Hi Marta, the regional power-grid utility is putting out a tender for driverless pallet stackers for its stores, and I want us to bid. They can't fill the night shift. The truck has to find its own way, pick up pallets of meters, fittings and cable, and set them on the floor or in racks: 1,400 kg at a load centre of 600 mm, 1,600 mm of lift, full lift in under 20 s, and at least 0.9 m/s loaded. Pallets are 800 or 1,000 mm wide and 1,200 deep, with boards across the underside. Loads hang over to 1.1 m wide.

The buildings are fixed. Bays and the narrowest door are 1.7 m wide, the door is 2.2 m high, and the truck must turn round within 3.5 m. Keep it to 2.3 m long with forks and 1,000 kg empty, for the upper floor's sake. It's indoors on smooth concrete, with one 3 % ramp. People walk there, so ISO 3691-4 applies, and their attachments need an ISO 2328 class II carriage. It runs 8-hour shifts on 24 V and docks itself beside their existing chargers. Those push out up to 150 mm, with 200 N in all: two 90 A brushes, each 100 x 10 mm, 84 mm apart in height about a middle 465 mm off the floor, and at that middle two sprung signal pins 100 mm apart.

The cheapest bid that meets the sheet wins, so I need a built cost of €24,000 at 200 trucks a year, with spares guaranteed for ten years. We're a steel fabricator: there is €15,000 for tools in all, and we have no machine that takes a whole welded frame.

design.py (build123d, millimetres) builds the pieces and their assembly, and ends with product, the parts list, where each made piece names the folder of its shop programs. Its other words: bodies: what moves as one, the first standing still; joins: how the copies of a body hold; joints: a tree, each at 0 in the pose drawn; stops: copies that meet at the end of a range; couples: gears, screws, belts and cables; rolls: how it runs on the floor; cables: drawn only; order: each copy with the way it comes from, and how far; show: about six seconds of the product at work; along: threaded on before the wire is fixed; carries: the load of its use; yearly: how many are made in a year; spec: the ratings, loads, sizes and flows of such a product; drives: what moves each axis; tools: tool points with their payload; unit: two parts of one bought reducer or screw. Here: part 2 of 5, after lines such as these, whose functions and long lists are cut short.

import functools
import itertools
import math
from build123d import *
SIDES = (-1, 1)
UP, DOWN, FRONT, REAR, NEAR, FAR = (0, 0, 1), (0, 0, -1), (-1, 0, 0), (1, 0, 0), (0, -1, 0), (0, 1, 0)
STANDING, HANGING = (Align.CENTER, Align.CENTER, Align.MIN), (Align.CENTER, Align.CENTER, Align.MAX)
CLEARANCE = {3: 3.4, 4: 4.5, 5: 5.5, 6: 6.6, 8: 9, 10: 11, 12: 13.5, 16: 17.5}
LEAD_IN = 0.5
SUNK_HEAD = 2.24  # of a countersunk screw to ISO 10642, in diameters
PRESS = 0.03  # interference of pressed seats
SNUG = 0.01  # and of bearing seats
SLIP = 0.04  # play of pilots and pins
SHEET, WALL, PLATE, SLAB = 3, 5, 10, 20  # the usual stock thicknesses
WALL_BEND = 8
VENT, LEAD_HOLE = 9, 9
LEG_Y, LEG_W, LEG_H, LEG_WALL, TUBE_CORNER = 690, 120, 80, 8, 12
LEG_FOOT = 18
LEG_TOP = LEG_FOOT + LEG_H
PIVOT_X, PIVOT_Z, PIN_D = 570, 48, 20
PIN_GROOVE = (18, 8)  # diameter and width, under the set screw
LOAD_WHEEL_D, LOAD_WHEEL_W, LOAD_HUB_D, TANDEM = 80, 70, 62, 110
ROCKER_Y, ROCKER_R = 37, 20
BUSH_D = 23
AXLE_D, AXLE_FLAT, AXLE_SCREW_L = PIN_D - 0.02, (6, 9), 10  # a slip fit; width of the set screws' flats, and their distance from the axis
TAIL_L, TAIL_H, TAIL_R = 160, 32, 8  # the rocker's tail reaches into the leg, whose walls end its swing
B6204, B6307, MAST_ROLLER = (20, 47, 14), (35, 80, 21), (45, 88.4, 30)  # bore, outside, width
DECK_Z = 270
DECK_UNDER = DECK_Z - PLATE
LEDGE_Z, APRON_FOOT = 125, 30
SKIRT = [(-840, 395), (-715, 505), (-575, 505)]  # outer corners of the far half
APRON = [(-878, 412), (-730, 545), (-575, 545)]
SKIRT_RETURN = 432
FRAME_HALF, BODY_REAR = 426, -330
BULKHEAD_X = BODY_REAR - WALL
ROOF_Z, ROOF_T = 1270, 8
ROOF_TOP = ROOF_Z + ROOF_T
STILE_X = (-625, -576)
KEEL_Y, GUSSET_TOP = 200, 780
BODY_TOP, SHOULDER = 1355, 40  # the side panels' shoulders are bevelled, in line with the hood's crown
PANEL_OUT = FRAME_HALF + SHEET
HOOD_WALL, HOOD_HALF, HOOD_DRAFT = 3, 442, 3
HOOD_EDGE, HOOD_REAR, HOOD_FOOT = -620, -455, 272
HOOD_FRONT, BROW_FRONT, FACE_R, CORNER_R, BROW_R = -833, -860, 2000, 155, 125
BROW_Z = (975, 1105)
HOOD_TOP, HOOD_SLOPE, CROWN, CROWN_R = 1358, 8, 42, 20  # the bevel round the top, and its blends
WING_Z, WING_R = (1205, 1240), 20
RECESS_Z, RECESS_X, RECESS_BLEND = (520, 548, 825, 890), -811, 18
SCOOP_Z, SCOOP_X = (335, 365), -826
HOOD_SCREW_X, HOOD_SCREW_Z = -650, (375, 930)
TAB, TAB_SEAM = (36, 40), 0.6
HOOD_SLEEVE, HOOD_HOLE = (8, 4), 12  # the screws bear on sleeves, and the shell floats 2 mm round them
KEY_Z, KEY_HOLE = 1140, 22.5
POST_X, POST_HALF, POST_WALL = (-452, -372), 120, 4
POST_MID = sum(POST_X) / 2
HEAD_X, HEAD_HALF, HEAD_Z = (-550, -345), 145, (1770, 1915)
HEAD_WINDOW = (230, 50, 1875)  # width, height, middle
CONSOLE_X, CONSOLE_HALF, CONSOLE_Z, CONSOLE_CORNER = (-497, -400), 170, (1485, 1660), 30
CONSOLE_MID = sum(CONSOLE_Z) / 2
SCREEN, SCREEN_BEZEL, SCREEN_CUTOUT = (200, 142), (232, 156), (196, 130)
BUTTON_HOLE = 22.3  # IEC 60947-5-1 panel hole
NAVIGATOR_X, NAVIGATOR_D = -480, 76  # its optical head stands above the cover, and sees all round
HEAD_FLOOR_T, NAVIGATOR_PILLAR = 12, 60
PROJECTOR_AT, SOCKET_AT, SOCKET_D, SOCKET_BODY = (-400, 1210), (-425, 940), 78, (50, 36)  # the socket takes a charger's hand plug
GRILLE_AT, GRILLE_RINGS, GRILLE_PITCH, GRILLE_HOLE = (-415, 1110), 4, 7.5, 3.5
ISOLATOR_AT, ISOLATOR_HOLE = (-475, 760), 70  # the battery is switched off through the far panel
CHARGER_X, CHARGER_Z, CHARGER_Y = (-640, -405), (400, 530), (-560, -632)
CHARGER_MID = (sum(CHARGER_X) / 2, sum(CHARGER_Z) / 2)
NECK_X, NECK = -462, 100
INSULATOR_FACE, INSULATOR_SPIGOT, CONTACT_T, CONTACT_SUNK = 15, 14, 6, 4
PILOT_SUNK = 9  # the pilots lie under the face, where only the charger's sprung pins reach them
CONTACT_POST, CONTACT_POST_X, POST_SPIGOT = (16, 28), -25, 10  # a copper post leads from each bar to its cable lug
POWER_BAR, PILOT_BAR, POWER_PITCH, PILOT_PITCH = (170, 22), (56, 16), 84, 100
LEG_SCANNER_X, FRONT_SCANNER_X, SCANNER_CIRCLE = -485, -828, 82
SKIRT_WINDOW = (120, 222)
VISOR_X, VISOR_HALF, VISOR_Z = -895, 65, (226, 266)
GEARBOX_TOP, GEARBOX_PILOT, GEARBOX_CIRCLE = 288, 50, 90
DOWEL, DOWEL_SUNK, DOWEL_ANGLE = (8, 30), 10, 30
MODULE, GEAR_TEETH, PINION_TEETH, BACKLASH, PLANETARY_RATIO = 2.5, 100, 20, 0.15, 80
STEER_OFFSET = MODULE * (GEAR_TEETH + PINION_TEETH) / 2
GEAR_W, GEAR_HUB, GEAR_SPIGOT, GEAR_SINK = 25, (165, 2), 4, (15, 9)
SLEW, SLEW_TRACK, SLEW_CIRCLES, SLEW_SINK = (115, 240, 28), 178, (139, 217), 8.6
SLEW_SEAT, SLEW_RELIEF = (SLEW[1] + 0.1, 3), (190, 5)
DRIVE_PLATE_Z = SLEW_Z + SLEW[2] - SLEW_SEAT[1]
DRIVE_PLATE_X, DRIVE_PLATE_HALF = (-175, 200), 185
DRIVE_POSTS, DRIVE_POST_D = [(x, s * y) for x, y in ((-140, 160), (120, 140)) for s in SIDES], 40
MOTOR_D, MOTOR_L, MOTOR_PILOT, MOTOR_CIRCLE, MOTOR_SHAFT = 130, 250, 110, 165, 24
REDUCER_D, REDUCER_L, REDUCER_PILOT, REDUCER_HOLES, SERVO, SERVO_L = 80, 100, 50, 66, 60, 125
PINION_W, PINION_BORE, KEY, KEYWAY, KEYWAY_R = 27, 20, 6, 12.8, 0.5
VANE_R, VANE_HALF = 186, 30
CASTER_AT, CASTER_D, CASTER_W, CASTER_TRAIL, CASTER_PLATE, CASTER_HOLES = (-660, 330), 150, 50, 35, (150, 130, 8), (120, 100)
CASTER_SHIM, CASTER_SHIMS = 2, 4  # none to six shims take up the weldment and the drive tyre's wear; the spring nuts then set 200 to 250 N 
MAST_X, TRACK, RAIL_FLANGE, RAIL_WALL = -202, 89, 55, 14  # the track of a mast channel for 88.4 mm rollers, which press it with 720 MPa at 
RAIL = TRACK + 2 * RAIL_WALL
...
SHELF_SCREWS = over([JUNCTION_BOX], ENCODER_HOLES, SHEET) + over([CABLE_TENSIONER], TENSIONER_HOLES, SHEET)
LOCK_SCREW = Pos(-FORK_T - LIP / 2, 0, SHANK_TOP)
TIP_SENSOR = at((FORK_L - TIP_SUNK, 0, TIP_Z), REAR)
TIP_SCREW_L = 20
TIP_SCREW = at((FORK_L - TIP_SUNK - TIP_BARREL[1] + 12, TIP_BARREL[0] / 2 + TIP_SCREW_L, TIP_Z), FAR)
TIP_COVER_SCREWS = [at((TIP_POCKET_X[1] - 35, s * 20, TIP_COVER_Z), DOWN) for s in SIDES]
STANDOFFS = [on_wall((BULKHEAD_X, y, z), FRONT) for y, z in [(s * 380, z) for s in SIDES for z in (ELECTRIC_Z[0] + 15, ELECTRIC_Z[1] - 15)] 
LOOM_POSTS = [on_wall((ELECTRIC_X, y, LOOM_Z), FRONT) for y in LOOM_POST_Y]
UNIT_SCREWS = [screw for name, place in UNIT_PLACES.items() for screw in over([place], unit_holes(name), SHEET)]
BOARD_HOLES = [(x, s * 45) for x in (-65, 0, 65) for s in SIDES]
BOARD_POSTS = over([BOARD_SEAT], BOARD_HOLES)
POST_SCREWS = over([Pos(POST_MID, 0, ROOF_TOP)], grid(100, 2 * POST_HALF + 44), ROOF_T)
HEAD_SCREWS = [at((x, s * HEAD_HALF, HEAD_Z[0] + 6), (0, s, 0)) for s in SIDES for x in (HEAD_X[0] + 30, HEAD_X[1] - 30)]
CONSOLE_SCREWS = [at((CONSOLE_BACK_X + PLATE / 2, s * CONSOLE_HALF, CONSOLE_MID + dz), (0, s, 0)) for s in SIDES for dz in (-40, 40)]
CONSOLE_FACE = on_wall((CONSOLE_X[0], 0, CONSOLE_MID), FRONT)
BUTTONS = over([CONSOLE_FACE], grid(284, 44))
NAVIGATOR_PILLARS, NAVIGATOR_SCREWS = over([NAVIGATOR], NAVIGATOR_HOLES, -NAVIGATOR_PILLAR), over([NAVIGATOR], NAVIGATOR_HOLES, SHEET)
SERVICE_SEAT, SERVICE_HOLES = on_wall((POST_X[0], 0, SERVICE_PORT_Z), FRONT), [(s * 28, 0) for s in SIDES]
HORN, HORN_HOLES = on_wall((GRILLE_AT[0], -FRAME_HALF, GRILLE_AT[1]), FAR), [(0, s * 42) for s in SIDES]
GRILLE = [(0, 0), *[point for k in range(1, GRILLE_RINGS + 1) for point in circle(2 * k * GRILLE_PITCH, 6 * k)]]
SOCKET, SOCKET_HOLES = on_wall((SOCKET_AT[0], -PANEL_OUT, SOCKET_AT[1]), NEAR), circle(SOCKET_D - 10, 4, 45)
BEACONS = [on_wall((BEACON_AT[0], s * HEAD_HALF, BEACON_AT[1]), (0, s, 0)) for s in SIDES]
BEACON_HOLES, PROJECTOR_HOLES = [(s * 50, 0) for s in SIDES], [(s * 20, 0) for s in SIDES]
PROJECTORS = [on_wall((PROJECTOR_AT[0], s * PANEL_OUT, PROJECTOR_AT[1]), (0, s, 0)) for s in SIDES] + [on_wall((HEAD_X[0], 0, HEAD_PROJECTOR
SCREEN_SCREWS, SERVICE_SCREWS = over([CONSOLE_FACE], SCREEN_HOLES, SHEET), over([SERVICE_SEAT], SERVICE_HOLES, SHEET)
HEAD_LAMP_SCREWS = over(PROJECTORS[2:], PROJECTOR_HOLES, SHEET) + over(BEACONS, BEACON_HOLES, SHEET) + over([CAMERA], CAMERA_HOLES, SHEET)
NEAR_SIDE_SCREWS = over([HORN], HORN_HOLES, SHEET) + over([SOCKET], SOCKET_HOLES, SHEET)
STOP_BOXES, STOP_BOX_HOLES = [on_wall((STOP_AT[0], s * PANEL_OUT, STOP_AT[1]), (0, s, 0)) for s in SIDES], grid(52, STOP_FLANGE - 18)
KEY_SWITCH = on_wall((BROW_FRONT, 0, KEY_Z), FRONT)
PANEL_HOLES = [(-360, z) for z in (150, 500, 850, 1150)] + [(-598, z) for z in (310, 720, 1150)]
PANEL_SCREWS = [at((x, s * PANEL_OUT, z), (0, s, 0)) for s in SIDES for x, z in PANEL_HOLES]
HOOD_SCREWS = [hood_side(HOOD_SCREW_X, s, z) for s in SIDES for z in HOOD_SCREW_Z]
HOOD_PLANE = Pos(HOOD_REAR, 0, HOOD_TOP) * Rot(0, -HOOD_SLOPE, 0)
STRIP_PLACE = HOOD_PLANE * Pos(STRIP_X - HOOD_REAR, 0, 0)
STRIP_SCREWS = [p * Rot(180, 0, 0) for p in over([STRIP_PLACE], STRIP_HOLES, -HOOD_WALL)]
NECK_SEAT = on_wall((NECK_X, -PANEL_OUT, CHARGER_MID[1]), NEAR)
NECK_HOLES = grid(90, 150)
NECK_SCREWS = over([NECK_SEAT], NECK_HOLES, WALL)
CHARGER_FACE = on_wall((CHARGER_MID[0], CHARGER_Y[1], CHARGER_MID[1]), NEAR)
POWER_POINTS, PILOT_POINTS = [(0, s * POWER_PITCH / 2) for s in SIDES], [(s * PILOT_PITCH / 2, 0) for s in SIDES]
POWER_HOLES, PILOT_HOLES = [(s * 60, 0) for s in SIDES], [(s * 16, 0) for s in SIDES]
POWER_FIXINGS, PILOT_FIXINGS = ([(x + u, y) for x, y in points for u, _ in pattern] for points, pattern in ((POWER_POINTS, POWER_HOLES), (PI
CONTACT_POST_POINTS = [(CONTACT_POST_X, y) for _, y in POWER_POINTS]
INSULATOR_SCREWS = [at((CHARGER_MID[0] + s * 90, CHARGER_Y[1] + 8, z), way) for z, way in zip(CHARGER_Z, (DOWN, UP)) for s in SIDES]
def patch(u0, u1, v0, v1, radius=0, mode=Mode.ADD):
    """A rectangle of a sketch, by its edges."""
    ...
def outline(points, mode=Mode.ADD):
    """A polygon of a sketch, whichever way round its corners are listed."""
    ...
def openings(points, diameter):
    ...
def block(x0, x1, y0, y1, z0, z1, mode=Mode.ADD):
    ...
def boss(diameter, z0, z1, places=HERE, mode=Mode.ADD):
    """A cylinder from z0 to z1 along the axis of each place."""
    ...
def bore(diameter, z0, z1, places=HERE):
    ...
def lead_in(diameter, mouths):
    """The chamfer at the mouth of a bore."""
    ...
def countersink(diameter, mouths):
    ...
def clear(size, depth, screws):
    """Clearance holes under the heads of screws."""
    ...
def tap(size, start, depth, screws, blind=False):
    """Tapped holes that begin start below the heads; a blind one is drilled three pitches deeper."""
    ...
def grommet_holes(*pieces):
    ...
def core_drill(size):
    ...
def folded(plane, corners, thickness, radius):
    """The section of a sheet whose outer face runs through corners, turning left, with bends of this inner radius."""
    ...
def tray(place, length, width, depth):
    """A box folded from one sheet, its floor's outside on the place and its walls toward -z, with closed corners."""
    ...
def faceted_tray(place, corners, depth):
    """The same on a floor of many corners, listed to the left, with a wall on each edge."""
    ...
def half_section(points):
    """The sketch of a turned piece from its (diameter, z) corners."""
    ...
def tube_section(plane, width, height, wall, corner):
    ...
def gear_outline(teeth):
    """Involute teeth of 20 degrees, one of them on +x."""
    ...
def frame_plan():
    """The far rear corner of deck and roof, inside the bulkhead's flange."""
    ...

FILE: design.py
def make_skirt():
    corners = whole(SKIRT + [(SKIRT[2][0], SKIRT_RETURN)])[::-1]
    with BuildPart() as skirt:
        extrude(folded(Plane.XY.offset(LEDGE_Z), corners, WALL, WALL_BEND), amount=DECK_UNDER - LEDGE_Z, dir=UP)
        block(SKIRT[0][0] - 1, SKIRT[0][0] + WALL + 1, -SKIRT_WINDOW[0] / 2, SKIRT_WINDOW[0] / 2, LEDGE_Z, SKIRT_WINDOW[1], Mode.SUBTRACT)
        tap(4, SHEET, WALL + 1, VISOR_SCREWS)
    return skirt.part


def make_ledge():
    lap = 15  # under the skirt
    inner = [(SKIRT[0][0] + lap, SKIRT[0][1] - 6), (SKIRT[1][0] + 6, SKIRT[1][1] - lap), (SKIRT[2][0] - lap, SKIRT[2][1] - lap), (SKIRT[2][0] - lap, SKIRT_RETURN), (SKIRT[2][0], SKIRT_RETURN)]
    with BuildPart() as ledge:
        with BuildSketch(Plane.XY.offset(LEDGE_Z - WALL)) as plan:
            outline(whole(APRON) + whole(inner)[::-1])
            fillet([v for v in plan.vertices() if abs(v.Y) > SKIRT[1][1] or v.X < SKIRT[0][0]], WALL_BEND + WALL)
            patch(SKIRT[0][0], FRONT_SCANNER_X + 50, -55, 55, 10)  # seat of the front scanner
        extrude(amount=WALL)
        tap(4, WALL, WALL, SCANNER_SCREWS[8:])
    return ledge.part


def make_apron():
    corners = whole(APRON + [(APRON[2][0], SKIRT_RETURN + 25)])[::-1]
    with BuildPart() as apron:
        extrude(folded(Plane.XY.offset(APRON_FOOT), corners, WALL, WALL_BEND), amount=LEDGE_Z - WALL - APRON_FOOT, dir=UP)
        clear(6, WALL + 1, BUMPER_SCREWS)
        bore(11, 1, -WALL - 1, [BUMPER_LEAD])
    return apron.part


def make_gusset():
    with BuildPart() as gusset:
        with BuildSketch():
            outline([(BULKHEAD_X, DECK_Z), (BULKHEAD_X, GUSSET_TOP), (BULKHEAD_X - 30, GUSSET_TOP), (-720, DECK_Z + 30), (-720, DECK_Z)])
        extrude(amount=WALL)
    return gusset.part


def make_stile():
    with BuildPart() as stile:
        with BuildSketch():
            patch(*STILE_X, DECK_Z, ROOF_TOP)
            openings([p for p in PANEL_HOLES if p[0] < STILE_X[1]], 5)
        extrude(amount=WALL)
    return stile.part


def make_hood_tab():
    root = STILE_X[0] - HOOD_SCREW_X - TAB_SEAM
    with BuildPart() as tab:
        with BuildSketch():
            patch(root - TAB[0], root, -TAB[1] / 2, TAB[1] / 2)
            openings([(0, 0)], 5)
        extrude(amount=-PLATE)
    return tab.part


def make_battery_keeper():
    """The battery's rear foot slides under it, so that only the front screws need be reached."""
    with BuildPart() as keeper:
        with BuildSketch():
            patch(-KEEPER[0], 0, -KEEPER[1] / 2, KEEPER[1] / 2, 3)
        extrude(amount=PLATE)
    return keeper.part


def post_way():
    patch(POST_MID - 25, POST_MID + 25, -80, 80, 20, Mode.SUBTRACT)


def make_roof():
    inside = FRAME_HALF - WALL
    with BuildPart() as roof:
        with BuildSketch(Plane.XY.offset(ROOF_Z)):
            outline(whole([(-520, inside - 130), (STILE_X[0], inside - 25), (STILE_X[0], inside)] + frame_plan()))
            post_way()
        extrude(amount=ROOF_T)
        tap(8, ROOF_T, ROOF_T, POST_SCREWS)
    return roof.part


def make_mast_pad():
    """It reaches to the bulkhead and past the keel; the near one is turned over."""
    with BuildPart() as pad:
        with BuildSketch():
            patch(BODY_REAR, FOOT_X[1], PAD_Y, FOOT_HALF, 8)
            openings(MAST_BOLTS, 16)
        extrude(amount=SLAB)
    return pad.part


def make_ram_pad():
    with BuildPart() as pad:
        with BuildSketch(Plane.XY.offset(LEG_TOP)):
            patch(BODY_REAR, FOOT_X[1], -RAM_PAD_HALF, RAM_PAD_HALF, 8)
        extrude(amount=SLAB)
    return pad.part


def make_caster_pad():
    with BuildPart() as pad:
        with BuildSketch():
            RectangleRounded(CASTER_PLATE[0] + 20, CASTER_PLATE[1] + 20, 10)
            openings(grid(*CASTER_HOLES), 10)
        extrude(amount=SLAB)
    return pad.part


def make_caster_shim():
    with BuildPart() as shim:
        with BuildSketch():
            RectangleRounded(*CASTER_PLATE[:2], 10)
            openings(grid(*CASTER_HOLES), CLEARANCE[10])
        extrude(amount=CASTER_SHIM)
    return shim.part


def make_drive_post():
    height = DRIVE_PLATE_Z - DECK_Z
    with BuildPart() as post:
        Cylinder(DRIVE_POST_D / 2, height, align=STANDING)
        tap(12, 0, 30, [Pos(0, 0, height)], blind=True)
    return post.part


# ---------------------------------------------------------------- load wheels
def make_rocker():
    axle, end, middle = AXLE_POINTS[0][1], TANDEM / 2 + ROCKER_R, LEG_FOOT + LEG_H / 2 - PIVOT_Z
    low, high = middle - TAIL_H / 2, middle + TAIL_H / 2
    corners = [(-TAIL_L, low), (-end - 25, low), (5 - end, axle - ROCKER_R), (end, axle - ROCKER_R), (end, axle + ROCKER_R), (10, high), (-TAIL_L, high)]
    with BuildPart() as rocker:
        with BuildSketch() as plan:
            outline(corners)
            fillet([v for v in plan.vertices() if v.X > -TAIL_L], ROCKER_R - 2)
            fillet(plan.vertices().group_by(Axis.X)[0], TAIL_R)
            openings([(0, 0)], BUSH_D)
            openings(AXLE_POINTS, PIN_D)
        extrude(amount=PLATE)
        lead_in(PIN_D, [at((*point, z), way) for point in AXLE_POINTS for z, way in ((0, DOWN), (PLATE, UP))])
        tap(5, -1, AXLE_SCREW_L + 2, AXLE_SCREW_SEATS)
    return rocker.part


def pin_profile(diameter, half):
    return [(0, -half), (diameter - 2, -half), (diameter, 1 - half), (diameter, half - 1), (diameter - 2, half), (0, half)]


def make_load_axle():
    """A set screw in each rocker holds it by a flat, so that a roller is changed with a hex key."""
    width, level = AXLE_FLAT
    with BuildPart() as axle:
        revolve(half_section(pin_profile(AXLE_D, ROCKER_Y + PLATE)), Axis.Z)
        for s in SIDES:
            middle = s * (ROCKER_Y + PLATE / 2)
            block(-PIN_D, PIN_D, -PIN_D, -level, middle - width / 2, middle + width / 2, Mode.SUBTRACT)
    return axle.part


def make_pivot_pin():
    with BuildPart() as pin:
        revolve(half_section(pin_profile(PIN_D - SLIP, LEG_W / 2)), Axis.Z)
        low, high = NOSE_HALF - PIN_GROOVE[1] / 2, NOSE_HALF + PIN_GROOVE[1] / 2
        revolve(half_section([(PIN_GROOVE[0], low), (PIN_D, low), (PIN_D, high), (PIN_GROOVE[0], high)]), Axis.Z, mode=Mode.SUBTRACT)
    return pin.part


# ---------------------------------------------------------------- drive and steering
def make_drive_plate():
    with BuildPart() as plate:
        with BuildSketch(Plane.XY.offset(DRIVE_PLATE_Z)):
            patch(*DRIVE_PLATE_X, -DRIVE_PLATE_HALF, DRIVE_PLATE_HALF, 25)
            openings([(0, 0)], MOTOR_PILOT)
            openings([(STEER_OFFSET, 0)], REDUCER_PILOT)
            openings(DRIVE_POSTS, CLEARANCE[12])
            openings(MOTOR_HOLES, 10)
            openings(circle(SLEW_CIRCLES[1], 12, 15), 8)
            openings([(STEER_OFFSET + x, y) for x, y in grid(REDUCER_HOLES, REDUCER_HOLES)], 6)
        extrude(amount=SLAB)
        tap(12, 0, SLAB, STEERING_SWITCHES)
        bore(SLEW_SEAT[0], DRIVE_PLATE_Z, DRIVE_PLATE_Z + SLEW_SEAT[1])
        lead_in(SLEW_SEAT[0], [at((0, 0, DRIVE_PLATE_Z), DOWN)])
        bore(SLEW_RELIEF[0], DRIVE_PLATE_Z, DRIVE_PLATE_Z + SLEW_RELIEF[1])
    return plate.part


def make_steering_gear():
    hub_top = GEAR_W + GEAR_HUB[1]
    with BuildPart() as gear:
        extrude(gear_outline(GEAR_TEETH), amount=GEAR_W, dir=UP)
        spigot = SLEW[0] - SLIP
        revolve(half_section([(0, GEAR_W), (GEAR_HUB[0], GEAR_W), (GEAR_HUB[0], hub_top), (spigot, hub_top), (spigot, hub_top + GEAR_SPIGOT - 1), (spigot - 2, hub_top + GEAR_SPIGOT), (0, hub_top + GEAR_SPIGOT)]), Axis.Z)
        bore(GEARBOX_PILOT, 0, hub_top + GEAR_SPIGOT)
        bore(CLEARANCE[8], 0, hub_top + GEAR_SPIGOT, over(HERE, circle(SLEW_CIRCLES[0], 12) + GEARBOX_HOLES))
        bore(DOWEL[0] - PRESS, 0, hub_top + GEAR_SPIGOT, over(HERE, DOWEL_HOLES))
        bore(GEAR_SINK[0], 0, GEAR_SINK[1], over(HERE, circle(SLEW_CIRCLES[0], 12)))
    return gear.part


def make_steering_pinion():
    with BuildPart() as pinion:
        extrude(gear_outline(PINION_TEETH), amount=PINION_W, dir=UP)
        bore(PINION_BORE, 0, PINION_W)
        with BuildSketch():
            patch(0, KEYWAY, -KEY / 2, KEY / 2, KEYWAY_R)  # DIN 6885 keyway, its corners rounded for the quench
        extrude(amount=PINION_W, mode=Mode.SUBTRACT)
    return pinion.part


def make_steering_vane():
    """Flag for the three switches, and the arm that meets the stops."""
    with BuildPart() as vane:
        with BuildSketch() as plan:
            Circle(GEARBOX_CIRCLE / 2 + 15)
            patch(-VANE_R, 0, -VANE_HALF, VANE_HALF, 4)
            fillet([v for v in plan.vertices() if -VANE_R / 2 < v.X < 0], 20)
            openings([(0, 0)], GEARBOX_PILOT + 1)
            openings(GEARBOX_HOLES, CLEARANCE[8])
            openings(DOWEL_HOLES, DOWEL[0] + 0.02)
        extrude(amount=WALL)
    return vane.part


# ---------------------------------------------------------------- mast
def rail_section(back, z):
    """Rolled mast channel, open toward the middle of the truck."""
    with BuildSketch(Plane.XY.offset(z)) as section:
        patch(-RAIL / 2, RAIL / 2, -back, RAIL_FLANGE - back)
        patch(RAIL_WALL - RAIL / 2, RAIL / 2 - RAIL_WALL, RAIL_WALL - back, RAIL_FLANGE - back, mode=Mode.SUBTRACT)
    return section.sketch


def make_outer_rail():
    with BuildPart() as rail:
        extrude(rail_section(OUTER_Y, FOOT_TOP), amount=OUTER_TOP - FOOT_TOP, dir=UP)
    return rail.part


def make_inner_rail():
    with BuildPart() as rail:
        extrude(rail_section(INNER_Y, INNER_FOOT), amount=INNER_TOP - INNER_FOOT, dir=UP)
        bore(STUB_SPIGOT[0], 0, -RAIL_WALL, [at((0, -INNER_Y, z), NEAR) for z in INNER_ROLLER_Z])
    return rail.part


def make_mast_foot():
    with BuildPart() as foot:
        with BuildSketch(Plane.XY.offset(FOOT_Z)):
            patch(*FOOT_X, -FOOT_HALF, FOOT_HALF, 8)
            openings([(MAST_X, 0)], BASE_PIN[0] + 1)
        extrude(amount=SLAB)
        bore(FOOT_HOLE, 0, -SLAB, MAST_WASHERS)
        tap(4, SHEET, 10, ENCODER_SCREWS, blind=True)
    return foot.part


def tie_plan():
    """A bar across the mast, with an ear on the front flange of each outer rail."""
    near, far = OUTER_Y - RAIL_FLANGE + EAR_INSET, OUTER_Y - EAR_INSET
    outline(whole([(TIE_X, near), (RAIL_X[0], near), (RAIL_X[0], far), (TIE_FRONT + 25, far), (TIE_FRONT, far - 25)]))


def make_mast_tie():
    with BuildPart() as tie:
        with BuildSketch():
            tie_plan()
            openings([(BOTTOM_SWITCH.position.X, BOTTOM_SWITCH.position.Y)], 12)
        extrude(amount=TIE_T)
        tap(12, 0, 24, [at((TIE_FRONT, y, TIE_T / 2), FRONT) for y in TIE_SCREW_Y], blind=True)
    return tie.part


def make_anchor_beam():
    with BuildPart() as beam:
        with BuildSketch(Plane.XY.offset(BEAM_Z[0])):
            tie_plan()
        extrude(amount=BEAM_Z[1] - BEAM_Z[0])
        tap(12, SLAB, 24, ANCHOR_PLATE_SCREWS, blind=True)
        tap(4, SHEET, 10, TOP_SWITCH_SCREWS, blind=True)
    return beam.part


def make_inner_tie():
    with BuildPart() as tie:
        with BuildSketch(Plane.YZ.offset(RAIL_X[0] - CHEEK_T)):
            patch(8 - INNER_Y, INNER_Y - 8, *INNER_TIE_Z, 5)
        extrude(amount=CHEEK_T)
    return tie.part


def make_mast_cap():
    with BuildPart() as cap:
        with BuildSketch(Plane.XY.offset(INNER_TOP)):
            patch(*CAP_X, -CAP_HALF, CAP_HALF, 10)
        extrude(amount=SLAB)
        clear(12, SLAB, CROSSHEAD_SCREWS)
    return cap.part


def clip_groove(clip, z, diameter):
    return [(diameter, z), (clip[0], z), (clip[0], z + clip[2]), (diameter, z + clip[2])]


def make_roller_stub():
    """Welded on both sides of the web: the roller's 17.4 kN at rated load puts under 30 MPa on either weld."""
    spigot, seat, depth, (flange, rim) = STUB_SPIGOT[0] - 0.1, MAST_ROLLER[0] - 0.02, STUB_SPIGOT[1], STUB_FLANGE
    with BuildPart() as stub:
        revolve(half_section([(0, -depth), (spigot - 2 * STUB_BEVEL, -depth), (spigot, STUB_BEVEL - depth), (spigot, 0), (flange, 0), (flange, rim), (STUB_SHOULDER, rim), (STUB_SHOULDER, ROLLER_SEAT), (seat, ROLLER_SEAT),
                              *clip_groove(CLIP_45, ROLLER_SEAT + MAST_ROLLER[2], seat), (seat, STUB_L - LEAD_IN), (seat - 2 * LEAD_IN, STUB_L), (0, STUB_L)]), Axis.Z)
        bore(THRUST_PAD[0], STUB_L - PAD_POCKET, STUB_L)
    return stub.part


def make_thrust_pad():
    diameter, length = THRUST_PAD
    with BuildPart() as pad:
        revolve(half_section([(0, 0), (diameter - 1, 0), (diameter + 0.08, LEAD_IN), (diameter + 0.08, length - 1), (diameter - 2, length), (0, length)]), Axis.Z)
    return pad.part


def make_anchor_plate():
    with BuildPart() as plate:
        with BuildSketch(Plane.XY.offset(ANCHOR_PLATE_Z)):
            outline(whole([(TIE_FRONT, 180), (MAST_X - 38, 180), (MAST_X - CLAMP_GAP, 70)])[::-1])
            openings([(MAST_X, 0)], CLAMP_BORE)
        extrude(amount=SLAB)
        clear(12, SLAB, ANCHOR_PLATE_SCREWS)
        clear(16, SLAB, ANCHOR_SEATS[:2])
        tap(8, CLAMP_EAR + CLAMP_GAP, 18, CLAMP_SCREWS, blind=True)
        tap(4, SHEET, 10, BRACKET_SCREWS, blind=True)
    return plate.part


def make_barrel_clamp():
    with BuildPart() as clamp:
        with BuildSketch(Plane.XY.offset(ANCHOR_PLATE_Z)):
            with Locations((MAST_X, 0)):
                Circle(CLAMP_BORE / 2 + CLAMP_WALL)
            patch(MAST_X, MAST_X + CLAMP_EAR, -CLAMP_Y - 12, CLAMP_Y + 12)
            patch(MAST_X - CLAMP_BORE, MAST_X, -CLAMP_BORE, CLAMP_BORE, mode=Mode.SUBTRACT)
            openings([(MAST_X, 0)], CLAMP_BORE)
        extrude(amount=SLAB)
        clear(8, CLAMP_EAR, CLAMP_SCREWS)
    return clamp.part


def make_chain_anchor():
    head, height = ANCHOR_HEAD
    with BuildPart() as anchor:
        revolve(half_section([(0, -ANCHOR_STUD), (13, -ANCHOR_STUD), (16, 1.5 - ANCHOR_STUD), (16, 0), (head, 0), (head, height - 1), (head - 2, height), (0, height)]), Axis.Z)
        block(-head, head, -ANCHOR_SLOT[0] / 2, ANCHOR_SLOT[0] / 2, height - ANCHOR_SLOT[1], height, Mode.SUBTRACT)
        bore(ANCHOR_EYE, -head, head, [at((0, 0, ANCHOR_PIN_Z), FAR)])
    return anchor.part


def make_crosshead():
    deep, wide, high = CROSSHEAD
    with BuildPart() as crosshead:
        Box(deep, wide, high, align=HANGING)
        bore(B6307[0], -wide, wide, [at((0, 0, SHEAVE_Z - INNER_TOP), FAR)])
        bore(CROSSHEAD_SOCKET[0], -high, CROSSHEAD_SOCKET[1] - high)
        bore(BALL_D + 0.5, -high, ROD_IN + BALL_H - high)
        lead_in(CROSSHEAD_SOCKET[0], [at((0, 0, -high), DOWN)])
        lead_in(B6307[0], [at((0, wide / 2, SHEAVE_Z - INNER_TOP), FAR)])
        to_own = Pos(-MAST_X, 0, -INNER_TOP)
        tap(12, SLAB, 24, [to_own * screw for screw in CROSSHEAD_SCREWS], blind=True)
        tap(10, deep / 2, deep / 2, [to_own * ROD_SCREW])
        clear(10, deep / 2, [to_own * ROD_SCREW])
    return crosshead.part


def make_sheave_shaft():
    """Its far end goes on to a journal for the cable pulley."""
    seat, journal, end = B6307[0] - 0.01, B6204[0] - 0.02, PULLEY_Y + B6204[2] + 5
    land = [*clip_groove(CLIP_35, SHEAVE_BEARING_Y + B6307[2], seat), (seat, SHAFT_HALF - 1), (seat - 2, SHAFT_HALF)]
    pulley = [(PULLEY_NECK, SHAFT_HALF), (PULLEY_NECK, PULLEY_Y), (journal, PULLEY_Y), *clip_groove(CLIP_20, PULLEY_Y + B6204[2], journal), (journal, end - 1), (journal - 2, end), (0, end)]
    with BuildPart() as shaft:
        revolve(half_section([(0, -SHAFT_HALF)] + [(d, -z) for d, z in land[::-1]] + land + pulley), Axis.Z)
    return shaft.part


def make_sheave_spacer():
    with BuildPart() as spacer:
        boss(45, 0, CROSSHEAD[1] / 2 - SHEAVE_BEARING_Y)
        bore(B6307[0] + 0.5, 0, -SHEAVE_BEARING_Y)
    return spacer.part


def make_sheave():
    low, high, seat, width = -SHEAVE_SHOULDER, SHEAVE_W - SHEAVE_SHOULDER, B6307[1] - SNUG, B6307[2]
    inside = [(seat + 2, high), (seat, high - 1), (seat, width + CLIP_80[2]), (CLIP_80[0], width + CLIP_80[2]), (CLIP_80[0], width), (seat, width), (seat, 0), (70, 0), (70, low)]
    outside = [(SHEAVE_D, low), (SHEAVE_D, low + SHEAVE_RIM), (SHEAVE_TREAD, low + SHEAVE_RIM), (SHEAVE_TREAD, high - SHEAVE_RIM), (SHEAVE_D, high - SHEAVE_RIM), (SHEAVE_D, high)]
    with BuildPart() as sheave:
        revolve(half_section(inside + outside), Axis.Z)
    return sheave.part

# ---------------------------------------------------------------- lift cylinder
def make_cylinder_base():
    spigot, depth = BASE_PIN
    with BuildPart() as base:
        revolve(half_section([(0, -depth), (spigot - 2, -depth), (spigot, 1 - depth), (spigot, 0), (BASE_D, 0), (BASE_D, BASE_H), (IN_BORE, BASE_H), (IN_BORE, BASE_H + 9), (IN_BORE - 2, BASE_H + 10), (0, BASE_H + 10)]), Axis.Z)
        port = [at((-BASE_D / 2, 0, PORT_Z), FRONT)]
        bore(OIL_WAYS[1], PORT_Z - OIL_WAYS[1] / 2, BASE_H + 10)
        for diameter, depth in (PORT_FACE, PORT_THREAD[::2], PORT_CORE, (OIL_WAYS[0], BASE_D / 2)):
            bore(diameter, 1, -depth, port)
        bore(BLEED_FACE[0], 0, BLEED_FACE[1], [BLEEDER])
        bore(6, 0, -BLEED_SHANK - 2, [BLEEDER])
        bore(core_drill(6), 0, BLEED_FACE[1] - BASE_D / 2, [BLEEDER])
    return base.part


def seal_ramp(wide, narrow):
    """The length of a lead-in cone between two diameters."""
    return (wide - narrow) / 2 / math.tan(math.radians(MOUTH_ANGLE))


def make_cylinder_barrel():
    top = BARREL_Z[1] - BARREL_Z[0] - COLLAR_LIP
    with BuildPart() as barrel:
        revolve(half_section([(BORE, 0), (BARREL_D, 0), (BARREL_D, top), (BARREL_MOUTH, top), (BORE, top - seal_ramp(BARREL_MOUTH, BORE))]), Axis.Z)
    return barrel.part


def make_cylinder_collar():
    """The rod side breathes above the cone, where the bore is too wide to touch the piston seal."""
    socket = BARREL_D + 0.2
    with BuildPart() as collar:
        revolve(half_section([(socket, -COLLAR_H), (COLLAR_D, -COLLAR_H), (COLLAR_D, 0), (COLLAR_BORE + 2, 0), (COLLAR_BORE, -1),
                              (COLLAR_BORE, seal_ramp(COLLAR_BORE, COLLAR_THROAT) - COLLAR_LIP), (COLLAR_THROAT, -COLLAR_LIP), (socket, -COLLAR_LIP)]), Axis.Z)
        tap(6, 0, 17, over(HERE, GLAND_HOLES), blind=True)
        tap(5, 0, COLLAR_D / 4, [BREATHER])
    return collar.part


def make_cylinder_gland():
    seat, floor, spigot, lip = ROD_BUSH[0], ROD_BUSH[1] + 1 - GLAND_L, IN_BORE, GLAND_FLANGE - WIPER_WALL[1]
    with BuildPart() as gland:
        revolve(half_section([(seat + 1, -GLAND_L), (spigot - 2, -GLAND_L), (spigot, 1 - GLAND_L), (spigot, 0), (COLLAR_D, 0), (COLLAR_D, GLAND_FLANGE), (WIPER_WALL[0], GLAND_FLANGE),
                              (WIPER_WALL[0], lip), (WIPER[0], lip), (WIPER[0], lip - WIPER[1]), (ROD_WAY, lip - WIPER[1]), (ROD_WAY, floor), (seat, floor), (seat, LEAD_IN - GLAND_L)]), Axis.Z)
        clear(6, GLAND_FLANGE, over(HERE, GLAND_HOLES, GLAND_FLANGE))
    return gland.part


def make_piston():
    """Closed toward the oil: the stud that holds it on the rod ends in a blind hole."""
    skirt, socket, floor = IN_BORE, ROD_D + SLIP, PISTON_L - ROD_SOCKET
    grooves = [corner for d, width, z in (GUIDE_RING, PISTON_SEAL) for corner in ((skirt, z), (d, z), (d, z + width), (skirt, z + width))]
    with BuildPart() as piston:
        revolve(half_section([(0, 0), (skirt - 2, 0), (skirt, 1), *grooves, (skirt, PISTON_L - 1), (skirt - 2, PISTON_L),
                              (socket + 2 * LEAD_IN, PISTON_L), (socket, PISTON_L - LEAD_IN), (socket, floor), (0, floor)]), Axis.Z)
        tap(16, 0, PISTON_STUD[1] + 4, [Pos(0, 0, floor)], blind=True)
    return piston.part


def make_piston_rod():
    """Both ends are alike."""
    ramp = seal_ramp(ROD_D, ROD_MOUTH)
    with BuildPart() as rod:
        revolve(half_section([(0, 0), (ROD_MOUTH, 0), (ROD_D, ramp), (ROD_D, ROD_L - ramp), (ROD_MOUTH, ROD_L), (0, ROD_L)]), Axis.Z)
        tap(16, 0, ROD_TAPS, [at((0, 0, 0), DOWN), Pos(0, 0, ROD_L)], blind=True)
    return rod.part


def make_rod_end():
    """Screwed into the rod before the gland goes on, and tightened by a bar through its eye."""
    (diameter, height), (relief, width) = ROD_END, ROD_END_RELIEF
    neck = height - ROD_IN
    with BuildPart() as end:
        revolve(half_section([(0, -ROD_END_STUD), (relief, -ROD_END_STUD), (16, 1.5 - ROD_END_STUD), (16, -width), (relief, -width), (relief, 0), (diameter, 0),
                              (diameter, neck - seal_ramp(diameter, ROD_NECK)), (ROD_NECK, neck), (ROD_NECK, height - 1), (ROD_NECK - 2, height), (0, height)]), Axis.Z)
        bore(ROD_EYE, 0, -ROD_NECK, EYE_MOUTHS[:1])
        countersink(EYE_SINK, EYE_MOUTHS)
    return end.part


# ---------------------------------------------------------------- carriage and forks
def bar_section(edge, way):
    """A carriage bar whose lip ends at the height edge and points up (1) or down (-1)."""
    with BuildSketch(Plane.XZ) as section:
        patch(BAR_BACK, -FORK_T, edge - way * BAR_H, edge, BAR_EDGE)
        outline([(BAR_BACK, edge), (-FORK_T - LIP, edge), (BAR_BACK, edge - way * BEVEL_H)], Mode.SUBTRACT)
    return section.sketch


def make_upper_bar():
    with BuildPart() as bar:
        extrude(bar_section(BAR_Z[1], 1), amount=BAR_HALF, both=True)
        with Locations((LOCK_SCREW.position.X, 0, BAR_Z[1]), *[(LOCK_SCREW.position.X, s * y, BAR_Z[1]) for s in SIDES for y in LOCK_Y]):  # the middle for an attachment, and three fork spreads; the notches are open, so that the hook takes the pull
            Box(2 * BAR_T, NOTCH, NOTCH, align=HANGING, mode=Mode.SUBTRACT)
    return bar.part


def make_lower_bar():
    with BuildPart() as bar:
        extrude(bar_section(BAR_Z[0], -1), amount=BAR_HALF, both=True)
    return bar.part


def make_sensor_hanger():
    with BuildPart() as hanger:
        with BuildSketch(Plane.YZ.offset(BAR_BACK - PLATE)):
            patch(-HANGER_HALF, HANGER_HALF, *HANGER_Z, 6)
            openings([(s * HEEL_SENSOR_AT[0], HEEL_SENSOR_AT[1]) for s in SIDES], 12)
        extrude(amount=PLATE)
        tap(4, SHEET, PLATE, HEEL_SCREWS)
    return hanger.part


def make_carriage_cheek():
    back, high = RAIL_X[0] + 15, BAR_Z[1] - 2 * LIP_H
    with BuildPart() as cheek:
        with BuildSketch() as profile:
            outline([(back, CHEEK_Z[0]), (BAR_BACK, CHEEK_Z[0]), (BAR_BACK, high), (MAST_X + 20, CHEEK_Z[1]), (back, CHEEK_Z[1])])
            outline([(BAR_BACK, high), (BAR_BACK, CHEEK_Z[1]), (RELIEF_X, CHEEK_Z[1]), (RELIEF_X, high)], Mode.SUBTRACT)
            fillet(profile.vertices().sort_by_distance((RELIEF_X, high))[0], RELIEF_R)
            openings([(MAST_X, z) for z in CARRIAGE_ROLLER_Z], STUB_SPIGOT[0])
        extrude(amount=CHEEK_T)
    return cheek.part


def make_carriage_shelf():
    with BuildPart() as shelf:
        with BuildSketch(Plane.XY.offset(SHELF_Z)):
            patch(SHELF_X, BAR_BACK, CHEEK_T - CHEEK_Y, CHEEK_Y - CHEEK_T)
            openings([(MAST_X, 0)], COLLAR_D + 16)
            openings([(SHELF_WAY[0], s * SHELF_WAY[1]) for s in SIDES], CLEARANCE[16])
        extrude(amount=SLAB)
        clear(16, SLAB, ANCHOR_SEATS[2:])
        tap(4, SHEET, 10, SHELF_SCREWS, blind=True)
        tap(4, 0, 10, [WIRE_END], blind=True)
    return shelf.part


LEAD_WAY = [(-FORK_T / 2, SHELF_Z + 65), (-FORK_T / 2, FORK_TOP - FORK_T / 2), (TAPER_FROM, FORK_TOP - FORK_T / 2), (TIP_POCKET_X[0] + TIP_SLOT[0] / 2, TIP_COVER_Z + TIP_COVER_T + TIP_SLOT[1] / 2)]


def hook_section(level, way, play, end):
    """A hook that reaches down (-1) or up (1) from its seat at level, behind a lip of the carriage; end: its height at the nose and at the shank."""
    root, depth = -FORK_T - LIP - play, LIP_H - 1
    with BuildSketch(Plane.XZ) as section:
        outline([(-FORK_T, level), (root, level), (root - depth * LIP_LEAN, level + way * depth), (HOOK_X, level + way * depth), (HOOK_X, end[0]), (-FORK_T, end[1])])
    return section.sketch


def tip_cover_plan(plane, play):
    with BuildSketch(plane) as plan:
        patch(TIP_COVER_X[0] - play, TIP_COVER_X[1] + play, -TIP_COVER_W / 2 - play, TIP_COVER_W / 2 + play, 6 + play)
    return plan.sketch


def make_tip_cover():
    with BuildPart() as cover:
        extrude(tip_cover_plan(Plane.XY.offset(TIP_COVER_Z), 0), amount=TIP_COVER_T)
        clear(4, TIP_COVER_T, TIP_COVER_SCREWS)
        countersink(SUNK_HEAD * 4, TIP_COVER_SCREWS)
    return cover.part


def make_fork():
    """A forged fork arm in one piece to the tip, with an upset heel and welded hooks, as fork makers supply it for driverless trucks."""
    back, half, low = -FORK_T, FORK_W / 2, BAR_Z[0] - HOOK_PLAY[1]
    with BuildPart() as fork:
        with BuildSketch(Plane.XZ) as profile:
            outline([(0, FORK_TOP), (0, SHANK_TOP), (back, SHANK_TOP), (back, FORK_UNDER), (TAPER_FROM, FORK_UNDER), (FORK_L, FORK_TOP - TIP_T), (FORK_L, FORK_TOP)])
            for corner, radius in (((0, FORK_TOP), HEEL_R[0]), ((back, FORK_UNDER), HEEL_R[1]), ((0, SHANK_TOP), 20)):
                fillet(profile.vertices().sort_by_distance(corner)[0], radius)
        extrude(amount=half, both=True)
        with BuildSketch() as plan:
            outline(whole([(FORK_L, half - TIP_NOSE[1]), (FORK_L - TIP_NOSE[0], half), (back, half)]))
            fillet([v for v in plan.vertices() if v.X > 0], 20)
        extrude(amount=SHANK_TOP, mode=Mode.INTERSECT)
        extrude(hook_section(BAR_Z[1], -1, HOOK_PLAY[0], (SHANK_TOP, SHANK_TOP)), amount=HOOK_W / 2, both=True)
        extrude(hook_section(low, 1, HOOK_PLAY[0], (low - HOOK_H / 2, low - HOOK_H)), amount=HOOK_W / 2, both=True)
        tap(LOCK_D, 0, SHANK_TOP - BAR_Z[1] + 1, [LOCK_SCREW])
        # the tip sensor slides in to a shoulder and is clamped from the flank; its plug lies behind it, over a cover
        bore(TIP_BARREL[0] + 0.1, TIP_SUNK, -TIP_BARREL[1], [TIP_SENSOR])
        bore(TIP_STUB[0] + 1, 0, -TIP_BARREL[1] - TIP_STUB[1], [TIP_SENSOR])
        tap(6, 0, TIP_SCREW_L + 2, [TIP_SCREW])
        bore(CLEARANCE[6], 0, half, [TIP_SCREW])
        seat = Plane.XY.offset(TIP_COVER_Z + TIP_COVER_T)
        extrude(tip_cover_plan(seat, 0.5), amount=-TIP_T, mode=Mode.SUBTRACT)
        with BuildSketch(seat):
            patch(*TIP_POCKET_X, -TIP_POCKET[0] / 2, TIP_POCKET[0] / 2, 4)
        extrude(amount=TIP_POCKET[1], mode=Mode.SUBTRACT)
        with BuildSketch(Plane.XZ):
            with Locations(LEAD_WAY[-1]):
                SlotOverall(*TIP_SLOT)
        extrude(amount=half, dir=FAR, mode=Mode.SUBTRACT)
        tap(4, TIP_COVER_T, 10, TIP_COVER_SCREWS, blind=True)
        groove = folded(Plane.XZ.offset(-half), [(x - LEAD_GROOVE / 2, z - LEAD_GROOVE / 2) for x, z in LEAD_WAY], LEAD_GROOVE, HEEL_R[0])
        extrude(groove, amount=LEAD_GROOVE, dir=NEAR, mode=Mode.SUBTRACT)
    return fork.part


# ---------------------------------------------------------------- covers
def hood_plan(front, corner, inset, z):
    """The hood's plan: a bowed face, round corners and drafted flanks."""
    half, lean = HOOD_HALF - inset, math.tan(math.radians(HOOD_DRAFT))
    with BuildSketch(Plane.XY.offset(z)) as plan:
        outline(whole([(HOOD_REAR - 500, half - 500 * lean), (HOOD_REAR + 60, half + 60 * lean)]))
        with Locations((front + FACE_R, 0)):
            Circle(FACE_R - inset, mode=Mode.INTERSECT)
        fillet([v for v in plan.vertices() if v.X < HOOD_EDGE and abs(v.Y) > 1], corner - inset)
    return plan.sketch


def is_crease(solid, edge):
    normals = [face.normal_at(edge @ 0.5) for face in solid.faces() if any(edge.is_same(other) for other in face.edges())]
    return normals[0].get_angle(normals[-1]) > 2


@functools.cache
def hood_body(inset, foot):
    """The hood as a solid, inset under its outer face."""
    with BuildPart() as body:
        extrude(hood_plan(BROW_FRONT, BROW_R, inset, BROW_Z[1]), amount=HOOD_TOP, dir=UP)
        split(bisect_by=Plane(HOOD_PLANE).offset(-inset), keep=Keep.BOTTOM)
        chamfer(body.faces().sort_by(Axis.Z)[-1].edges().sort_by(Axis.X)[:-1], CROWN - inset * (2 - math.sqrt(2)))
        fillet([e for e in body.edges() if e.center().Z > BROW_Z[1] + 1 and e.center().X < HOOD_REAR and is_crease(body.part, e)], CROWN_R - inset)
        extrude(hood_plan(HOOD_FRONT, CORNER_R, inset, foot), amount=BROW_Z[1] - foot, dir=UP)
        # the brow's underside keeps its slope round the corners, and so runs out to a point on each flank
        loft([hood_plan(BROW_FRONT, BROW_R, inset + 2 * (HOOD_FRONT - BROW_FRONT), 2 * BROW_Z[0] - BROW_Z[1]), hood_plan(BROW_FRONT, BROW_R, inset, BROW_Z[1])], ruled=True)
        with BuildSketch(Plane.XZ) as hollows:  # the flat recess of the face, and the scoop over the scanner
            before = HOOD_FRONT - 5
            outline([(before, RECESS_Z[0]), (RECESS_X, RECESS_Z[1]), (RECESS_X, RECESS_Z[2]), (before, RECESS_Z[3])])
            outline([(before, 0), (SCOOP_X, 0), (SCOOP_X, SCOOP_Z[0]), (before, SCOOP_Z[1])])
            fillet([v for v in hollows.vertices() if v.X > before and v.Y > 0], 12)
            if inset:
                offset(amount=inset)
        extrude(amount=HOOD_HALF, both=True, mode=Mode.SUBTRACT)
        creases = [e for e in body.edges() if foot + 1 < e.center().Z < RECESS_Z[3] and is_crease(body.part, e)]
        fillet(creases, RECESS_BLEND - inset)
    return body.part


def hood_trim():
    """What is cut from the flanks, behind the seam and under the wings."""
    with BuildSketch(Plane.XZ) as trim:
        outline([(HOOD_EDGE, HOOD_FOOT - 10), (0, HOOD_FOOT - 10), (0, HOOD_TOP + 50), (HOOD_REAR, HOOD_TOP + 50), (HOOD_REAR, WING_Z[1]), (HOOD_EDGE, WING_Z[0])])
        fillet(trim.vertices().sort_by_distance((HOOD_EDGE, WING_Z[0]))[0], WING_R)
    return trim.sketch


@functools.cache
def make_hood():
    with BuildPart() as hood:
        add(hood_body(0, HOOD_FOOT))
        add(hood_body(HOOD_WALL, HOOD_FOOT - 40), mode=Mode.SUBTRACT)
        extrude(hood_trim(), amount=HOOD_HALF + 10, both=True, mode=Mode.SUBTRACT)
        bore(HOOD_HOLE, 1, -HOOD_WALL - 1, HOOD_SCREWS)
        clear(4, HOOD_WALL + 1, STRIP_SCREWS)
        bore(LEAD_HOLE, 1, -HOOD_WALL - 1, [STRIP_PLACE])
        bore(KEY_HOLE, 1, -HOOD_WALL - 1, [KEY_SWITCH])
    return hood.part


def side_panel(side):
    """The flank is folded twice at the shoulder and closes the top round the post."""
    plane = Plane((BODY_REAR, 0, 0), x_dir=(0, side, 0), z_dir=(side, 0, 0))
    n = side > 0
    with BuildPart() as panel:
        extrude(folded(plane, [(PANEL_OUT, LEG_TOP + 2), (PANEL_OUT, BODY_TOP - SHOULDER), (PANEL_OUT - SHOULDER, BODY_TOP), (1, BODY_TOP)], SHEET, SHEET), amount=BODY_REAR - HOOD_EDGE - 2, dir=FRONT)
        with BuildSketch(Plane.XZ):
            patch(HOOD_EDGE, HOOD_REAR + 2, ROOF_Z, BODY_TOP + 1)
            patch(HOOD_EDGE, SKIRT[2][0] + 2, 0, HOOD_FOOT)
        extrude(amount=PANEL_OUT + 1, both=True, mode=Mode.SUBTRACT)
        block(HOOD_REAR, POST_X[1] + 2, -POST_HALF - 2, POST_HALF + 2, ROOF_Z, BODY_TOP + 1, Mode.SUBTRACT)
        clear(5, SHEET, PANEL_SCREWS)
        bore(BUTTON_HOLE, 1, -SHEET, [STOP_BOXES[n]])
        tap(4, 0, SHEET, over([STOP_BOXES[n]], STOP_BOX_HOLES))
        bore(LEAD_HOLE, 1, -SHEET, [PROJECTORS[n]])
        tap(3, 0, SHEET, over([PROJECTORS[n]], PROJECTOR_HOLES))
    return panel.part


def make_near_panel():
    with BuildPart() as panel:
        add(side_panel(-1))
        bore(SOCKET_BODY[0] + 1, 1, -SHEET, [SOCKET])
        bore(GRILLE_HOLE, 1, -SHEET, over([HORN], GRILLE))
        tap(3, SHEET, SHEET, NEAR_SIDE_SCREWS)
        bore(NECK - 16, 1, -SHEET, [NECK_SEAT])
        clear(5, WALL + SHEET, NECK_SCREWS)
    return panel.part


def make_far_panel():
    with BuildPart() as panel:
        add(side_panel(1))
        bore(ISOLATOR_HOLE, 1, -SHEET, [at((ISOLATOR_AT[0], PANEL_OUT, ISOLATOR_AT[1]), FAR)])
    return panel.part


def make_visor():
    back, low, high = SKIRT[0][0], VISOR_Z[0], VISOR_Z[1]
    with BuildPart() as visor:
        extrude(folded(Plane.XZ, [(back, low), (back, high), (VISOR_X, high), (VISOR_X, high - 20)], SHEET, SHEET), amount=VISOR_HALF, both=True)
        clear(4, SHEET, VISOR_SCREWS)
    return visor.part


# ---------------------------------------------------------------- post, console and head
def make_post_flange():
    with BuildPart() as flange:
        with BuildSketch(Plane.XY.offset(ROOF_TOP)):
            patch(POST_MID - 66, POST_MID + 66, -POST_HALF - 40, POST_HALF + 40, 10)
            post_way()
        extrude(amount=ROOF_T)
        clear(8, ROOF_T, POST_SCREWS)
    return flange.part


def make_post():
    with BuildPart() as post:
        foot = Plane((POST_MID, 0, ROOF_TOP + ROOF_T))
        extrude(tube_section(foot, POST_X[1] - POST_X[0], 2 * POST_HALF, POST_WALL, 2 * POST_WALL), amount=HEAD_Z[0] - ROOF_TOP - ROOF_T)
        grommet_holes("Post grommet")  # leads of screen and buttons
        bore(22, 1, -POST_WALL - 1, [SERVICE_SEAT])
        tap(3, SHEET, POST_WALL + 1, SERVICE_SCREWS)
    return post.part


def console_plan():
    """The console's face, with its four corners cut off."""
    half, cut = (CONSOLE_Z[1] - CONSOLE_Z[0]) / 2, CONSOLE_CORNER
    right = [(CONSOLE_HALF - cut, -half), (CONSOLE_HALF, cut - half), (CONSOLE_HALF, half - cut), (CONSOLE_HALF - cut, half)]
    return right + [(-x, -y) for x, y in right]


def make_console_back():
    edge, half = CONSOLE_HALF - SHEET, (CONSOLE_Z[1] - CONSOLE_Z[0]) / 2 - SHEET - 0.5
    with BuildPart() as back:
        with BuildSketch() as plan:
            patch(POST_HALF, edge, -half, half)
            chamfer(plan.vertices().group_by(Axis.X)[-1], CONSOLE_CORNER - 1)
        extrude(amount=PLATE)
        tap(4, 0, 12, [at((edge, screw.position.Z - CONSOLE_MID, PLATE / 2), REAR) for screw in CONSOLE_SCREWS[:2]], blind=True)
    return back.part


def make_console():
    with BuildPart() as console:
        add(faceted_tray(CONSOLE_FACE, console_plan(), CONSOLE_X[1] - CONSOLE_X[0]))
        block(POST_X[0] - 1, POST_X[1], -POST_HALF - 1, POST_HALF + 1, CONSOLE_Z[0] - 1, CONSOLE_Z[1] + 1, Mode.SUBTRACT)
        with BuildSketch(Plane(CONSOLE_FACE)):
            RectangleRounded(*SCREEN_CUTOUT, 3)
        extrude(amount=-SHEET, mode=Mode.SUBTRACT)
        bore(BUTTON_HOLE, 1, -SHEET, BUTTONS)
        tap(3, SHEET, SHEET, SCREEN_SCREWS)
        clear(4, SHEET, CONSOLE_SCREWS)
    return console.part


def make_head_floor():
    with BuildPart() as floor:
        with BuildSketch(Plane.XY.offset(HEAD_Z[0])):
            patch(HEAD_X[0] + SHEET + 0.5, HEAD_X[1] - SHEET - 0.5, SHEET - HEAD_HALF, HEAD_HALF - SHEET, 4)
            post_way()
        extrude(amount=HEAD_FLOOR_T)
        tap(4, 0, HEAD_FLOOR_T, NAVIGATOR_PILLARS)
        tap(4, SHEET, 12, HEAD_SCREWS, blind=True)
    return floor.part


def make_head_cover():
    with BuildPart() as cover:
        add(tray(Pos(sum(HEAD_X) / 2, 0, HEAD_Z[1]), HEAD_X[1] - HEAD_X[0], 2 * HEAD_HALF, HEAD_Z[1] - HEAD_Z[0]))
        with BuildSketch(Plane.YZ.offset(HEAD_X[0])):
            with Locations((0, HEAD_WINDOW[2])):
                RectangleRounded(*HEAD_WINDOW[:2], 15)
        extrude(amount=SHEET, mode=Mode.SUBTRACT)
        clear(4, SHEET, HEAD_SCREWS)
        bore(NAVIGATOR_D + 2, 0, -SHEET, [Pos(NAVIGATOR_X, 0, HEAD_Z[1])])
        tap(3, SHEET, SHEET, HEAD_LAMP_SCREWS)
        bore(LEAD_HOLE, 1, -SHEET, BEACONS + PROJECTORS[2:])
    return cover.part


# ---------------------------------------------------------------- charging block
def make_charger_flange():
    with BuildPart() as flange:
        with BuildSketch():
            RectangleRounded(NECK + 20, NECK + 74, 6)
            openings(NECK_HOLES, CLEARANCE[5])
            openings([(0, 0)], NECK - 16)
        extrude(amount=WALL)
    return flange.part


def make_charger_neck():
    with BuildPart() as neck:
        extrude(tube_section(Plane.XY, NECK, NECK, SHEET, 2 * SHEET), amount=-CHARGER_Y[0] - PANEL_OUT - WALL)
    return neck.part


def make_charger_box():
    with BuildPart() as box:
        add(tray(on_wall((CHARGER_MID[0], CHARGER_Y[0], CHARGER_MID[1]), FAR), CHARGER_X[1] - CHARGER_X[0], CHARGER_Z[1] - CHARGER_Z[0], CHARGER_Y[0] - CHARGER_Y[1]))
        bore(NECK - 16, 1, -SHEET, [at((NECK_X, CHARGER_Y[0], CHARGER_MID[1]), FAR)])
        clear(4, SHEET, INSULATOR_SCREWS)
    return box.part


def make_insulator():
    length, height = CHARGER_X[1] - CHARGER_X[0], CHARGER_Z[1] - CHARGER_Z[0]
    with BuildPart() as insulator:
        with BuildSketch():
            RectangleRounded(length, height, 4)
        extrude(amount=INSULATOR_FACE)
        with BuildSketch():
            RectangleRounded(length - 2 * SHEET - 1, height - 2 * SHEET - 0.2, 4)
        extrude(amount=-INSULATOR_SPIGOT)
        for points, bar, depth in ((POWER_POINTS, POWER_BAR, CONTACT_SUNK), (PILOT_POINTS, PILOT_BAR, PILOT_SUNK)):
            with BuildSketch(Plane.XY.offset(INSULATOR_FACE)):
                with Locations(*points):
                    RectangleRounded(bar[0] + 0.6, bar[1] + 0.6, 4.3)
            extrude(amount=-depth, mode=Mode.SUBTRACT)
        clear(5, INSULATOR_FACE + INSULATOR_SPIGOT, over(HERE, POWER_FIXINGS + PILOT_FIXINGS, INSULATOR_FACE))
        bore(CONTACT_POST[0] + 1, INSULATOR_FACE, -INSULATOR_SPIGOT, over(HERE, CONTACT_POST_POINTS))
        tap(4, SHEET, 12, [CHARGER_FACE.inverse() * screw for screw in INSULATOR_SCREWS], blind=True)
    return insulator.part


def make_power_contact():
    with BuildPart() as contact:
        with BuildSketch():
            RectangleRounded(*POWER_BAR, 4)
            openings(POWER_HOLES, 5)
            openings([(CONTACT_POST_X, 0)], POST_SPIGOT)
        extrude(amount=CONTACT_T)
    return contact.part


def make_contact_post():
    """Brazed into its bar: the lug is clamped on its end, copper to copper, and no pressure goes through the laminate."""
    diameter, length, spigot = *CONTACT_POST, POST_SPIGOT - 0.1
    with BuildPart() as post:
        revolve(half_section([(0, -length), (diameter - 1, -length), (diameter, LEAD_IN - length), (diameter, 0), (spigot, 0), (spigot, CONTACT_T - LEAD_IN), (spigot - 1, CONTACT_T), (0, CONTACT_T)]), Axis.Z)
        tap(8, 0, 15, [at((0, 0, -length), DOWN)], blind=True)
    return post.part


def make_pilot_contact():
    with BuildPart() as contact:
        with BuildSketch():
            RectangleRounded(*PILOT_BAR, 4)
            openings(PILOT_HOLES, 5)
        extrude(amount=CONTACT_T)
    return contact.part


# ---------------------------------------------------------------- electrics
def make_electric_panel():
    with BuildPart() as panel:
        with BuildSketch(Plane.YZ.offset(ELECTRIC_X)):
            patch(-ELECTRIC_HALF, ELECTRIC_HALF, *ELECTRIC_Z, 10)
        extrude(amount=ELECTRIC_T)
        grommet_holes("Large panel grommet", "Small panel grommet")
        bore(CLEARANCE[5], STANDOFF, STANDOFF + ELECTRIC_T, STANDOFFS)
        tap(4, SHEET, ELECTRIC_T, UNIT_SCREWS)
        tap(3, 0, ELECTRIC_T, BOARD_POSTS)
        tap(5, 0, ELECTRIC_T, LOOM_POSTS)
    return panel.part


def make_loom_bar():
    with BuildPart() as bar:
        with BuildSketch():
            Rectangle(*LOOM_BAR)
            openings([(y, 0) for y in LOOM_POST_Y], CLEARANCE[5])
        extrude(amount=WALL)
    return bar.part


def make_io_board():
    with BuildPart() as board:
        with BuildSketch():
            RectangleRounded(*BOARD[:2], BOARD_CORNER)
            openings(BOARD_HOLES, 3.2)
        extrude(amount=BOARD[2])
    return board.part


# ---------------------------------------------------------------- bought: fasteners, bearings and seals
def hexagon(across_flats, z0, z1, mode=Mode.ADD):
    with BuildSketch(Plane.XY.offset(min(z0, z1))) as section:
        RegularPolygon(across_flats / 2, 6, major_radius=False)
    extrude(section.sketch, amount=abs(z1 - z0), mode=mode)

def pilot(diameter, z0, z1):
    """A spigot with a lead-in at z1."""
    back = z1 - math.copysign(LEAD_IN, z1 - z0)
    revolve(half_section([(0, z0), (diameter, z0), (diameter, back), (diameter - 2 * LEAD_IN, z1), (0, z1)]), Axis.Z)


def shank(size, length):
    return [(size, 0), (size, LEAD_IN - length), (size - 2 * LEAD_IN, -length), (0, -length)]


@functools.cache
def make_socket_screw(size, length):
    head, key = {3: (5.5, 2.5), 4: (7, 3), 5: (8.5, 4), 6: (10, 5), 8: (13, 6), 10: (16, 8), 12: (18, 10)}[size]
    with BuildPart() as screw:
        revolve(half_section([(0, size), (head - 0.2 * size, size), (head, 0.9 * size), (head, 0), *shank(size, length)]), Axis.Z)
        hexagon(key, 0.45 * size, size, Mode.SUBTRACT)
    return screw.part


@functools.cache
def make_button_screw(size, length):
    head, height, key = {3: (5.7, 1.65, 2), 4: (7.6, 2.2, 2.5), 5: (9.5, 2.75, 3)}[size]
    with BuildPart() as screw:
        revolve(half_section([(0, height), (1.3 * key, height), (0.9 * head, 0.45 * height), (head, 0.15 * height), (head, 0), *shank(size, length)]), Axis.Z)
        hexagon(key, 0.35 * height, height, Mode.SUBTRACT)
    return screw.part


def make_countersunk_screw(size, length):
    head, key = SUNK_HEAD * size, {4: 2.5}[size]
    with BuildPart() as screw:
        revolve(half_section([(0, 0), (head, 0), (size, (size - head) / 2), *shank(size, length)[1:]]), Axis.Z)
        hexagon(key, -0.45 * size, 0, Mode.SUBTRACT)
    return screw.part


@functools.cache
def make_hex_bolt(size, length):
    flats, height = {10: (16, 6.4), 12: (18, 7.5), 16: (24, 10)}[size]
    with BuildPart() as bolt:
        revolve(half_section([(0, 0), *shank(size, length)]), Axis.Z)
        hexagon(flats, 0, height)
    return bolt.part


@functools.cache
def make_set_screw(size, length):
    with BuildPart() as screw:
        revolve(half_section([(0, 0), *shank(size, length)]), Axis.Z)
        hexagon(size / 2, -size / 2, 0, Mode.SUBTRACT)
    return screw.part


def make_anchor_nut():
    with BuildPart() as nut:
        hexagon(24, 0, 14.8)
        bore(16, 0, 14.8)
    return nut.part


def make_lock_nut():
    with BuildPart() as nut:
        hexagon(8, 0, 4.7)
        boss(7, 4.7, 6.2)  # the nylon ring
        bore(5, 0, 6.2)
    return nut.part


def make_ring(inside, outside, width):
    """A washer, shim, bush, spacer or seal."""
    with BuildPart() as ring:
        boss(outside, 0, width)
        bore(inside, 0, width)
    return ring.part


def make_tie_shim():
    """A pack of slotted leaves, hung over the screw."""
    side, slot = TIE_SHIM
    with BuildPart() as shim:
        with BuildSketch():
            RectangleRounded(side, side, 4)
            openings([(0, 0)], slot)
            patch(-slot / 2, slot / 2, -side, 0, mode=Mode.SUBTRACT)
        extrude(amount=TIE_GAP)
    return shim.part
